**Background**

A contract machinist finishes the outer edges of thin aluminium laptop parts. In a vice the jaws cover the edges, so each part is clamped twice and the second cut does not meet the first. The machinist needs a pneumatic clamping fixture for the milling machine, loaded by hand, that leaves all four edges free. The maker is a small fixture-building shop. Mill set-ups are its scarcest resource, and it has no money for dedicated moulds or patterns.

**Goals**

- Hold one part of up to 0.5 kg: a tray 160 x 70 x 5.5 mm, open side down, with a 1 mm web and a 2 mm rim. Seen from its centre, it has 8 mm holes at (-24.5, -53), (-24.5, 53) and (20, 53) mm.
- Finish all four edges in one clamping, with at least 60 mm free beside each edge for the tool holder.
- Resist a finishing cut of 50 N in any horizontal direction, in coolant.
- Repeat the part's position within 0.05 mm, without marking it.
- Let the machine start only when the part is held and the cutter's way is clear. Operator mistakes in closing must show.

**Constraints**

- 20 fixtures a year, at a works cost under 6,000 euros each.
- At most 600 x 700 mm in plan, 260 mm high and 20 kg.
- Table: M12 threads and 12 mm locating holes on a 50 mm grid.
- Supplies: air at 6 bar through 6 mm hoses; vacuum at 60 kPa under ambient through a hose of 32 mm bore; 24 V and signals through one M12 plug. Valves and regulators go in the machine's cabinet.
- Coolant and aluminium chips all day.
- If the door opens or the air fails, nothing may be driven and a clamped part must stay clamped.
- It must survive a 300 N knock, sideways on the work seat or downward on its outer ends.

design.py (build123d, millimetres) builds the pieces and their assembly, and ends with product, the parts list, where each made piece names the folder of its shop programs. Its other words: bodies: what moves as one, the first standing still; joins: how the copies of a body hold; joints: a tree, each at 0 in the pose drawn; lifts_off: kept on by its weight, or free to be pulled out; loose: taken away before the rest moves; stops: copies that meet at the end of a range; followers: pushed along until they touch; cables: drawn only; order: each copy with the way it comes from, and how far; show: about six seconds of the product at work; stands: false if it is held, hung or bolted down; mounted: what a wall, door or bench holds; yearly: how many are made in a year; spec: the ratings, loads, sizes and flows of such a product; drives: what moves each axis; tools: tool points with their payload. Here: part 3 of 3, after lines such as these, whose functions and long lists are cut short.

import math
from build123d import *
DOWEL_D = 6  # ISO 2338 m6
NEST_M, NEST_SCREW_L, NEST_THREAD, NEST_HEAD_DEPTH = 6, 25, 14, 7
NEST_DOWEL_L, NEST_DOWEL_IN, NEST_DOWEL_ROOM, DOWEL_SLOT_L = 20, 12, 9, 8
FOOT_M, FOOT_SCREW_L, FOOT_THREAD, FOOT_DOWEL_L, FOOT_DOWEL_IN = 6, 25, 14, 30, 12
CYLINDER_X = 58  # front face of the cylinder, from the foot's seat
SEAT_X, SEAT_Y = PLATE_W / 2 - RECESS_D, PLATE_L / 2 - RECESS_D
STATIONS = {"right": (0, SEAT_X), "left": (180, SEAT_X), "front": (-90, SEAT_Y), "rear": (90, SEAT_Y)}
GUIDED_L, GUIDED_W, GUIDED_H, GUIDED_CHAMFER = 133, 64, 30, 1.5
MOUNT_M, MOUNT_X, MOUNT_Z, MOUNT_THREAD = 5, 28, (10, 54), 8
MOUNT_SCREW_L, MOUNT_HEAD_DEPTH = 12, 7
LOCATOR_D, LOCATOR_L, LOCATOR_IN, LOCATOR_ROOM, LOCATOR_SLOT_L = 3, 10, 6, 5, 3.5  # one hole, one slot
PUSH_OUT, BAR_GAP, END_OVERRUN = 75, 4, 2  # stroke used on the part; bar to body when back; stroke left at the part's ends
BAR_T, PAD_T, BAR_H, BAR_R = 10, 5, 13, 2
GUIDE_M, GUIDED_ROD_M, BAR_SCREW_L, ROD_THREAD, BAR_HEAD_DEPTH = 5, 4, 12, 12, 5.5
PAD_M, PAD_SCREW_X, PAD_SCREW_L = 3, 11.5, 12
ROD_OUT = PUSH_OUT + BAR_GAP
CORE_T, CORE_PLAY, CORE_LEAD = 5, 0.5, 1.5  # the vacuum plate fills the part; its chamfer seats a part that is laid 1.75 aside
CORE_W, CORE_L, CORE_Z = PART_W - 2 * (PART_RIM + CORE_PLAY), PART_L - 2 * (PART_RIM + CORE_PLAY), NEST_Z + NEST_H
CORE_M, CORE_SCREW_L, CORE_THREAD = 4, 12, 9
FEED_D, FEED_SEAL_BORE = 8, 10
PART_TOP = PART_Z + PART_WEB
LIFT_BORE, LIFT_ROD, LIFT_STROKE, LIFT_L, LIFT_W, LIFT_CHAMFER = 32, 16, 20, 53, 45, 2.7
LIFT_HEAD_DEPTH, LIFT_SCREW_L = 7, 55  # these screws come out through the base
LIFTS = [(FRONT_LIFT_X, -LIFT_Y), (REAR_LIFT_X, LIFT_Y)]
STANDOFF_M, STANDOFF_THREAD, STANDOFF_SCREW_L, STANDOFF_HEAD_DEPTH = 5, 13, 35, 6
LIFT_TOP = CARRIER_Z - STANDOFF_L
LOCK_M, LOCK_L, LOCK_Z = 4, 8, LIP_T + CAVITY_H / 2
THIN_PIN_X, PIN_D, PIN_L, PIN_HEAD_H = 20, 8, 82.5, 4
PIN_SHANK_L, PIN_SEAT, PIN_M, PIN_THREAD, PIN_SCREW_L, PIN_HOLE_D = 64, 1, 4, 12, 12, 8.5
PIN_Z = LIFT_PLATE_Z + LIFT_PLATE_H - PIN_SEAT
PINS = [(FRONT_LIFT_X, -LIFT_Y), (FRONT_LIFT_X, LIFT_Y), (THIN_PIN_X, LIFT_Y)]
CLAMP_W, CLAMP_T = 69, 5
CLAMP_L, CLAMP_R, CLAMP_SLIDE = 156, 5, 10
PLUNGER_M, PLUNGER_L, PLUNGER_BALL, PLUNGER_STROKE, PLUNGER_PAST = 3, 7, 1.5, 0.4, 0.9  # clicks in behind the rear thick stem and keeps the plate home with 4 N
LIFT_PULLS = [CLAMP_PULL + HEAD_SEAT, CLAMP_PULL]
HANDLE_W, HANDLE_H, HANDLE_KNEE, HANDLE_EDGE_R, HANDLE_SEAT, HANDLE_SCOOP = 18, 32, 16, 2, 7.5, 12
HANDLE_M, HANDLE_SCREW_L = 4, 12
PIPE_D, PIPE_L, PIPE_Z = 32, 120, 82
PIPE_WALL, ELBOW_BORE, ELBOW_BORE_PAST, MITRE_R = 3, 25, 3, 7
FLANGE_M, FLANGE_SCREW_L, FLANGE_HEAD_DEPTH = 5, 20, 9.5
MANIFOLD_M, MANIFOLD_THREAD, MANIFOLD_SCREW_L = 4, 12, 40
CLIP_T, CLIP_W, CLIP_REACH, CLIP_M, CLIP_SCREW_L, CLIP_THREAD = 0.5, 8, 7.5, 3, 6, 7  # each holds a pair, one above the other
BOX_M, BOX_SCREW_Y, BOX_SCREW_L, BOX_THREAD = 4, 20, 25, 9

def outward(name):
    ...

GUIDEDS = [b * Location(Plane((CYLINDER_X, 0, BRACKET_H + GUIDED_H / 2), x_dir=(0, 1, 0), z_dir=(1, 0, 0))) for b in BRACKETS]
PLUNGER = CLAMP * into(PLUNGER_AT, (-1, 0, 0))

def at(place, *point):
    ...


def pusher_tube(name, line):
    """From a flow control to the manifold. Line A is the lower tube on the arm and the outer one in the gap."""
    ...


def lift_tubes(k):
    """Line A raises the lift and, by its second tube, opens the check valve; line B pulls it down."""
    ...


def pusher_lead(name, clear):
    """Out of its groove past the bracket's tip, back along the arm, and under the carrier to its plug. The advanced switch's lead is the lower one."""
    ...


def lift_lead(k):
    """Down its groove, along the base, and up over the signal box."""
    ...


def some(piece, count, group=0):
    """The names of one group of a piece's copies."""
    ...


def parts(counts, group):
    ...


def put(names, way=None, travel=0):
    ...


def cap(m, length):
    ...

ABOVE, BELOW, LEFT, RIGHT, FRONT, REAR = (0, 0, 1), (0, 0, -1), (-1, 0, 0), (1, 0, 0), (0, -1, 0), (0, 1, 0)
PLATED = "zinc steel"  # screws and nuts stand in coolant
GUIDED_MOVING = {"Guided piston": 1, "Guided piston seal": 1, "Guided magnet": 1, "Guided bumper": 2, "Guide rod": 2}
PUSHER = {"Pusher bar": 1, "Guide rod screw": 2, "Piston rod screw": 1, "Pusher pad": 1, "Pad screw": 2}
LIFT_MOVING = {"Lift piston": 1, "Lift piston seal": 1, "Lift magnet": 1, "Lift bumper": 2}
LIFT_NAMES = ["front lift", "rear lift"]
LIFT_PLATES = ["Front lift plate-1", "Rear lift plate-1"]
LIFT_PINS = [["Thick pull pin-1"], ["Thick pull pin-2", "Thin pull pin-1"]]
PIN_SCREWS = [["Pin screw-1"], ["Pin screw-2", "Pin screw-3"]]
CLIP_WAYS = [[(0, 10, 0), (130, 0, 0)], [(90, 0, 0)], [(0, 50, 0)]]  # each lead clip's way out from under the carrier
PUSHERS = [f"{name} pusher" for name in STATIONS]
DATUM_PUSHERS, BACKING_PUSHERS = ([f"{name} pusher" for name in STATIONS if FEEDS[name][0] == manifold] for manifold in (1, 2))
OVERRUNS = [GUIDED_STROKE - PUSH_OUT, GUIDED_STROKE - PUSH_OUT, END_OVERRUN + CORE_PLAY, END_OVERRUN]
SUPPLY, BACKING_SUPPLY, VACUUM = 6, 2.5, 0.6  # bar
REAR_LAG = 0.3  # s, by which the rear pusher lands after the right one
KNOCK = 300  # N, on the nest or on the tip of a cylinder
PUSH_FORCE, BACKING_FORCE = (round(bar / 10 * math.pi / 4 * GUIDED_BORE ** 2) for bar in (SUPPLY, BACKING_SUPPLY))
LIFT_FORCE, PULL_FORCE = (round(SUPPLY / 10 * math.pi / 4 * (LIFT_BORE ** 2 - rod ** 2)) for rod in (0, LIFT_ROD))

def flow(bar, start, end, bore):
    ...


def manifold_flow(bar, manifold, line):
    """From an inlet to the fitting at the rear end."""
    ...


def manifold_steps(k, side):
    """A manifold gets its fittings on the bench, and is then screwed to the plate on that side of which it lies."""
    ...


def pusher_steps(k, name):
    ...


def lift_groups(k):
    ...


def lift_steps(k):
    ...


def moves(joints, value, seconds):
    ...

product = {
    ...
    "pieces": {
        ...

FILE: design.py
        "Nest screw": cap(NEST_M, NEST_SCREW_L),
        "Flange screw": cap(FLANGE_M, FLANGE_SCREW_L),
        "Cylinder screw": cap(MOUNT_M, MOUNT_SCREW_L),
        "Guide rod screw": cap(GUIDE_M, BAR_SCREW_L),
        "Piston rod screw": cap(GUIDED_ROD_M, BAR_SCREW_L),
        "Stand-off screw": cap(STANDOFF_M, STANDOFF_SCREW_L),
        "Lift screw": cap(STANDOFF_M, LIFT_SCREW_L),
        "Pin screw": cap(PIN_M, PIN_SCREW_L),
        "Manifold screw": cap(MANIFOLD_M, MANIFOLD_SCREW_L),
        "Box screw": cap(BOX_M, BOX_SCREW_L),
        "Foot screw": cap(FOOT_M, FOOT_SCREW_L),
        "Handle screw": {"bought": f"ISO7380 M{HANDLE_M}x{HANDLE_SCREW_L}", "finish": PLATED},
        "Clip screw": {"bought": f"ISO7380 M{CLIP_M}x{CLIP_SCREW_L}", "finish": PLATED},
        "Vacuum plate screw": {"bought": f"ISO10642 M{CORE_M}x{CORE_SCREW_L}", "finish": "stainless steel"},
        "Pad screw": {"bought": f"ISO10642 M{PAD_M}x{PAD_SCREW_L}", "finish": PLATED},
        "Lock screw": {"bought": f"ISO4026 M{LOCK_M}x{LOCK_L}", "finish": "brass"},
        "Lock nut": {"bought": f"ISO4035 M{LOCK_M}", "finish": PLATED},
        "Nest dowel": {"bought": f"ISO2338 {DOWEL_D}x{NEST_DOWEL_L}"},
        "Foot dowel": {"bought": f"ISO2338 {DOWEL_D}x{FOOT_DOWEL_L}"},
        "Cylinder dowel": {"bought": f"ISO2338 {LOCATOR_D}x{LOCATOR_L}"},
    },
    "bodies": {
        "frame": ["Base plate-1"],
        **{name: parts(GUIDED_MOVING, k) + parts(PUSHER, k) for k, name in enumerate(PUSHERS)},
        **{name: [*parts(LIFT_MOVING, k), f"Floating head-{k + 1}", LIFT_PLATES[k], *some("Lock screw", 2, k), *some("Lock nut", 2, k),
                  *LIFT_PINS[k], *PIN_SCREWS[k]]
           for k, name in enumerate(LIFT_NAMES)},
        "part": ["Laptop part-1"],
        "clamp plate": ["Clamp plate-1", "Ball plunger-1", "Handle-1", *some("Handle screw", 2)],
        "detent ball": ["Plunger ball-1"],
    },
    # The screws on the moving bodies go in with threadlocker, which the joins leave out
    "joins": [
        ["Vacuum pipe-1", "Elbow-1", "weld"],  # TIG, all round
        *[[name, "Carrier-1", "press"] for name in some("Pin bush", 3) + some("Nest dowel", 2) + some("Foot dowel", 8)],
        *[[name, "Nest-1", "press"] for name in some("Datum stop", 3)],
        *[[name, f"Bracket-{k + 1}", "press"] for k in range(4) for name in some("Cylinder dowel", 2, k)],
        # A switch's own grub screw jacks it against the lips of its slot
        *[[name, f"Guided body-{k + 1}", "clamp"] for k in range(4) for name in some("Cylinder switch", 2, k)],
        *[[f"Cylinder switch-{9 + k}", f"Lift body-{k + 1}", "clamp"] for k in range(2)],
        *[[name, "Base plate-1", "press"] for name in some("Table bush", 2)],
        # The cylinders come with their bumpers fast on the pistons, bonded or snapped in
        *[[name, f"{size} piston-{k + 1}", "glue"] for size, count in (("Guided", 4), ("Lift", 2)) for k in range(count) for name in some(f"{size} bumper", 2, k)],
        ["Part gasket-1", "Vacuum plate-1", "glue"],
        *[[f"Floating head-{k + 1}", f"Lift piston-{k + 1}", "glue"] for k in range(2)],  # set to height, in medium threadlocker
    ],
    "joints": [
        *[{"name": joint, "type": "slide", "on": "frame", "moves": joint, "at": list(GUIDEDS[k].position), "axis": list(-outward(name)),
           "range": [-PUSH_OUT, OVERRUNS[k]]} for k, (name, joint) in enumerate(zip(STATIONS, PUSHERS))],
        *[{"name": joint, "type": "slide", "on": "frame", "moves": joint, "at": [*LIFTS[k], LIFT_TOP], "axis": ABOVE, "range": [-LIFT_STROKE, 0]}
          for k, joint in enumerate(LIFT_NAMES)],
        {"name": "load", "type": "slide", "on": "frame", "moves": "part", "at": [0, 0, PART_TOP], "axis": ABOVE, "range": [0, 30], "loose": True},
        {"name": "lock", "type": "slide", "on": "part", "moves": "clamp plate", "at": [0, 0, PART_TOP], "axis": REAR, "range": [0, CLAMP_SLIDE], "lifts_off": True},
        {"name": "detent", "type": "slide", "on": "clamp plate", "moves": "detent ball", "at": list(PLUNGER.position), "axis": RIGHT, "range": [-PLUNGER_STROKE, 0]},
    ],
    "followers": [{"joint": "detent", "between": ["Plunger ball-1", "Thick pull pin-2"], "toward": 1}],
    "stops": [
        *[{"joint": joint, "at": -PUSH_OUT, "between": [f"Guided bumper-{2 * k + 2}", f"Guided head cover-{k + 1}"]} for k, joint in enumerate(PUSHERS)],
        *[{"joint": PUSHERS[k], "at": OVERRUNS[k], "between": [f"Guided bumper-{2 * k + 1}", f"Guided rod cover-{k + 1}"]} for k in range(2)],
        {"joint": PUSHERS[2], "at": OVERRUNS[2], "between": ["Pusher pad-3", "Nest-1"]},
        {"joint": PUSHERS[3], "at": OVERRUNS[3], "between": ["Pusher pad-4", "Datum stop-3"]},
        *[{"joint": joint, "at": 0, "between": [f"Lift bumper-{2 * k + 1}", f"Lift rod cover-{k + 1}"]} for k, joint in enumerate(LIFT_NAMES)],
        *[{"joint": joint, "at": -LIFT_STROKE, "between": [f"Lift bumper-{2 * k + 2}", f"Lift head cover-{k + 1}"]} for k, joint in enumerate(LIFT_NAMES)],
    ],

    "drives": [
        *[{"joint": joint, "by": [f"Guided body-{k + 1}", f"Guided piston-{k + 1}"], "rated": PUSH_FORCE if joint in DATUM_PUSHERS else BACKING_FORCE,
           "peak": PUSH_FORCE, "speed": 200}
          for k, joint in enumerate(PUSHERS)],
        *[{"joint": joint, "by": [f"Lift body-{k + 1}", f"Lift piston-{k + 1}"], "rated": PULL_FORCE, "peak": LIFT_FORCE, "speed": 100}
          for k, joint in enumerate(LIFT_NAMES)],
    ],
    "tools": [
        *[{"on": f"Pusher pad-{k + 1}", "at": list(at(g, 0, BAR_H / 2 - 1, -ROD_OUT - BAR_T - PAD_T)), "payload_kg": 0.5} for k, g in enumerate(GUIDEDS)],
        *[{"on": LIFT_PINS[k][0], "at": [*PINS[k], PIN_Z + PIN_L - PIN_HEAD_H], "payload_kg": 0.5} for k in range(2)],
    ],
    # Supplies, all from the machine tool. Its cabinet, out of the coolant, holds the dump valve, the regulators, three 5/3 solenoid valves
    # with their centre open to exhaust, the vacuum valve with its check valve, the pressure and vacuum switches and the IO-Link master:
    #   air, 6 bar, from valve 1 by two 6 mm hoses to Manifold-1: both lifts
    #   air, 6 bar, from valve 2 likewise to Manifold-2: right and rear pusher, the datum side
    #   air, 2.5 bar, from valve 3 likewise to Manifold-3: left and front pusher, which back the far rims with 50 N and leave 70 N on the stops
    #   vacuum, 60 kPa under ambient, at the 32 mm pipe: through elbow, carrier, nest and vacuum plate to the channels inside the gasket
    #   24 V extra-low voltage, 0.2 A, from the IO-Link master at the signal box's M12 plug: ten switches of 10 mA, each on an M8 plug and
    #     a sheathed lead of its own with three cores (24 V, 0 V, signal); each lead is drawn as one cable
    #   24 V, 0.3 A, through the safety relay of stop button and door: the valves' six coils, in the cabinet
    # Line A (blue tubes) drives a cylinder out, and B (black tubes) back, through meter-out flow controls; a screwdriver reaches each
    # needle from the side. A check valve in each lift's upper port keeps the pull until line A opens it, also if a hose bursts.
    # The manifolds' inlets are meter-in flow controls. They set the speed of a stroke that starts from vented lines, after the door
    # or the stop button, and let the exhaust out freely. The controller waits a second on the part for the full force, two on the datum side.
    # The right pusher seats the part on its two stops before the rear one pinches the rim: the needle in its front port stands open,
    # and the one in the rear pusher's front port is closed until that lands REAR_LAG later from vented lines, and locked.
    # Each pusher has a switch for advanced and one for clear, each lift one for clamped; the machine cuts only when clear and clamped.
    # On a plate that isn't home the front head stops 2 mm short of its seat, and its switch stays off.
    # The stop button, or an open door, cuts the coils and leaves the switches alive. All lines then exhaust and nothing is driven:
    # the pushers stand, raised pins aren't pulled down, and a clamped part stays clamped.
    "cables": [
        *[pusher_tube(name, line) for name in STATIONS for line in (0, 1)], *lift_tubes(0), *lift_tubes(1),
        *[pusher_lead(name, clear) for name in STATIONS for clear in (0, 1)], lift_lead(0), lift_lead(1),
    ],
    # The plugs are moulded on the switches' leads, which are laid in from the side and plugged in last.
    "order": [
        put(["Base plate-1"]),
        put(some("Table bush", 2), BELOW, 20),
        *manifold_steps(2, ABOVE),
        put(["Signal box-1"], ABOVE, 20),
        put(some("Box screw", 2), ABOVE, 35),
        put(some("Socket cap", 2), ABOVE, 15),
        put(some("Post", 4), ABOVE, 20),
        put(some("Post screw", 4), BELOW, 55),
        {"group": "pipe", "steps": [put(["Elbow-1"]), put(["Vacuum pipe-1"], LEFT, 30)]},
        *lift_groups(0), *lift_groups(1),
        {"group": "deck", "steps": [
            put(["Carrier-1"]),
            put(some("Pin bush", 3) + some("Nest dowel", 2), ABOVE, 35),
            *[put(some("Foot dowel", 2, k), outward(name), 25) for k, name in enumerate(STATIONS)],
            *manifold_steps(0, BELOW), *manifold_steps(1, BELOW),
            put(["Tube clip-5"], BELOW, 10),
            put(["Clip screw-9"], BELOW, 15),
            put(["Vacuum seal-1"], BELOW, 15),
            put(["@pipe"], BELOW, 20),
            put(some("Flange screw", 4), ABOVE, 35),
            put(some("Stand-off", 8), BELOW, 20),
            put(some("Stand-off screw", 8), ABOVE, 45),
            *lift_steps(0), *lift_steps(1)]},
        put(["@deck"], ABOVE, 120),
        put(some("Post screw", 4, 1), ABOVE, 55),
        put(some("Pin seal", 3) + ["Vacuum seal-2"], ABOVE, 55),
        {"group": "nest", "steps": [put(["Nest-1"]), put(some("Datum stop", 3) + ["Feed seal-1"], ABOVE, 20), put(["Vacuum plate-1"], ABOVE, 15),
                                    put(some("Vacuum plate screw", 4), ABOVE, 20), put(["Part gasket-1"], ABOVE, 10)]},
        put(["@nest"], ABOVE, 55),
        put(some("Nest screw", 4), ABOVE, 40),
        *[step for k, name in enumerate(STATIONS) for step in pusher_steps(k, name)],
        *[{"put": [name], "path": [(0, 0, -15), *way]} for k, way in enumerate(CLIP_WAYS) for name in (f"Lead clip-{5 + k}", f"Clip screw-{10 + k}")],
        put(some("Plug", 10), ABOVE, 15),
        put(["Laptop part-1"], ABOVE, 30),
        {"group": "clamp", "steps": [
            put(["Clamp plate-1"]), put(["Ball plunger-1", "Plunger ball-1"], LEFT, 15), put(["Handle-1"], ABOVE, 10), put(some("Handle screw", 2), ABOVE, 40)]},
        put(["@clamp"], ABOVE, 30),
    ],
    "show": [
        moves(PUSHERS, -PUSH_OUT, 0.7),
        moves(["load"], 30, 0.5),
        moves(["load"], 0, 0.5),
        moves(["lock"], CLAMP_SLIDE, 0.4),
        {"move": {"right pusher": 0, "rear pusher": -PUSH_OUT / 2}, "seconds": 0.4},
        moves(["rear pusher"], 0, REAR_LAG),
        moves(BACKING_PUSHERS, 0, 0.7),
        {"move": {joint: -pull for joint, pull in zip(LIFT_NAMES, LIFT_PULLS)}, "seconds": 0.4},
        moves(PUSHERS, -PUSH_OUT, 0.8),
        moves(LIFT_NAMES, 0, 0.5),
        moves(["lock"], 0, 0.4),
        moves(LIFT_NAMES, -LIFT_STROKE, 0.5),
    ],
    "stands": False,
    "mounted": ["Base plate-1"],
    "spec": {
        "grams": 16000,
        "size": [2 * (SEAT_X + CYLINDER_X + GUIDED_L), None, PART_TOP + CLAMP_T + HANDLE_H],
        "volts": 24,
        # The first flow is suction, so much under ambient
        "flows": [flow(VACUUM, (0, 0, CORE_Z + CORE_T / 2), (PIPE_WALL - PIPE_L, 0, PIPE_Z), FEED_D - 1),
                  manifold_flow(SUPPLY, 0, 1), *[manifold_flow(bar, k, line) for k, bar in ((1, SUPPLY), (2, BACKING_SUPPLY)) for line in (0, 1)]],
        # The pins press the part down with 724 N and the vacuum, on 6300 mm2 less the gasket's push, with about 290 N.
        # Wet, at a friction of 0.15, that holds 150 N sideways, and at 0.1 still 100 N: finishing cuts of 50 N, no roughing.
        "loads": [{"on": "Nest-1", "newtons": KNOCK, "way": RIGHT, "at": [0, 0, CORE_Z]},
                  {"on": "Guided body-1", "newtons": KNOCK, "way": BELOW, "at": list(at(GUIDEDS[0], 0, GUIDED_H / 2, GUIDED_L))},
                  *[{"on": f"Datum stop-{k + 1}", "newtons": PUSH_FORCE, "way": way} for k, way in enumerate((LEFT, LEFT, FRONT))],
                  *[{"on": pin, "newtons": PULL_FORCE / len(pins), "way": ABOVE} for pins in LIFT_PINS for pin in pins],
                  {"in": "Manifold-1", "bar": SUPPLY}],
    },
}
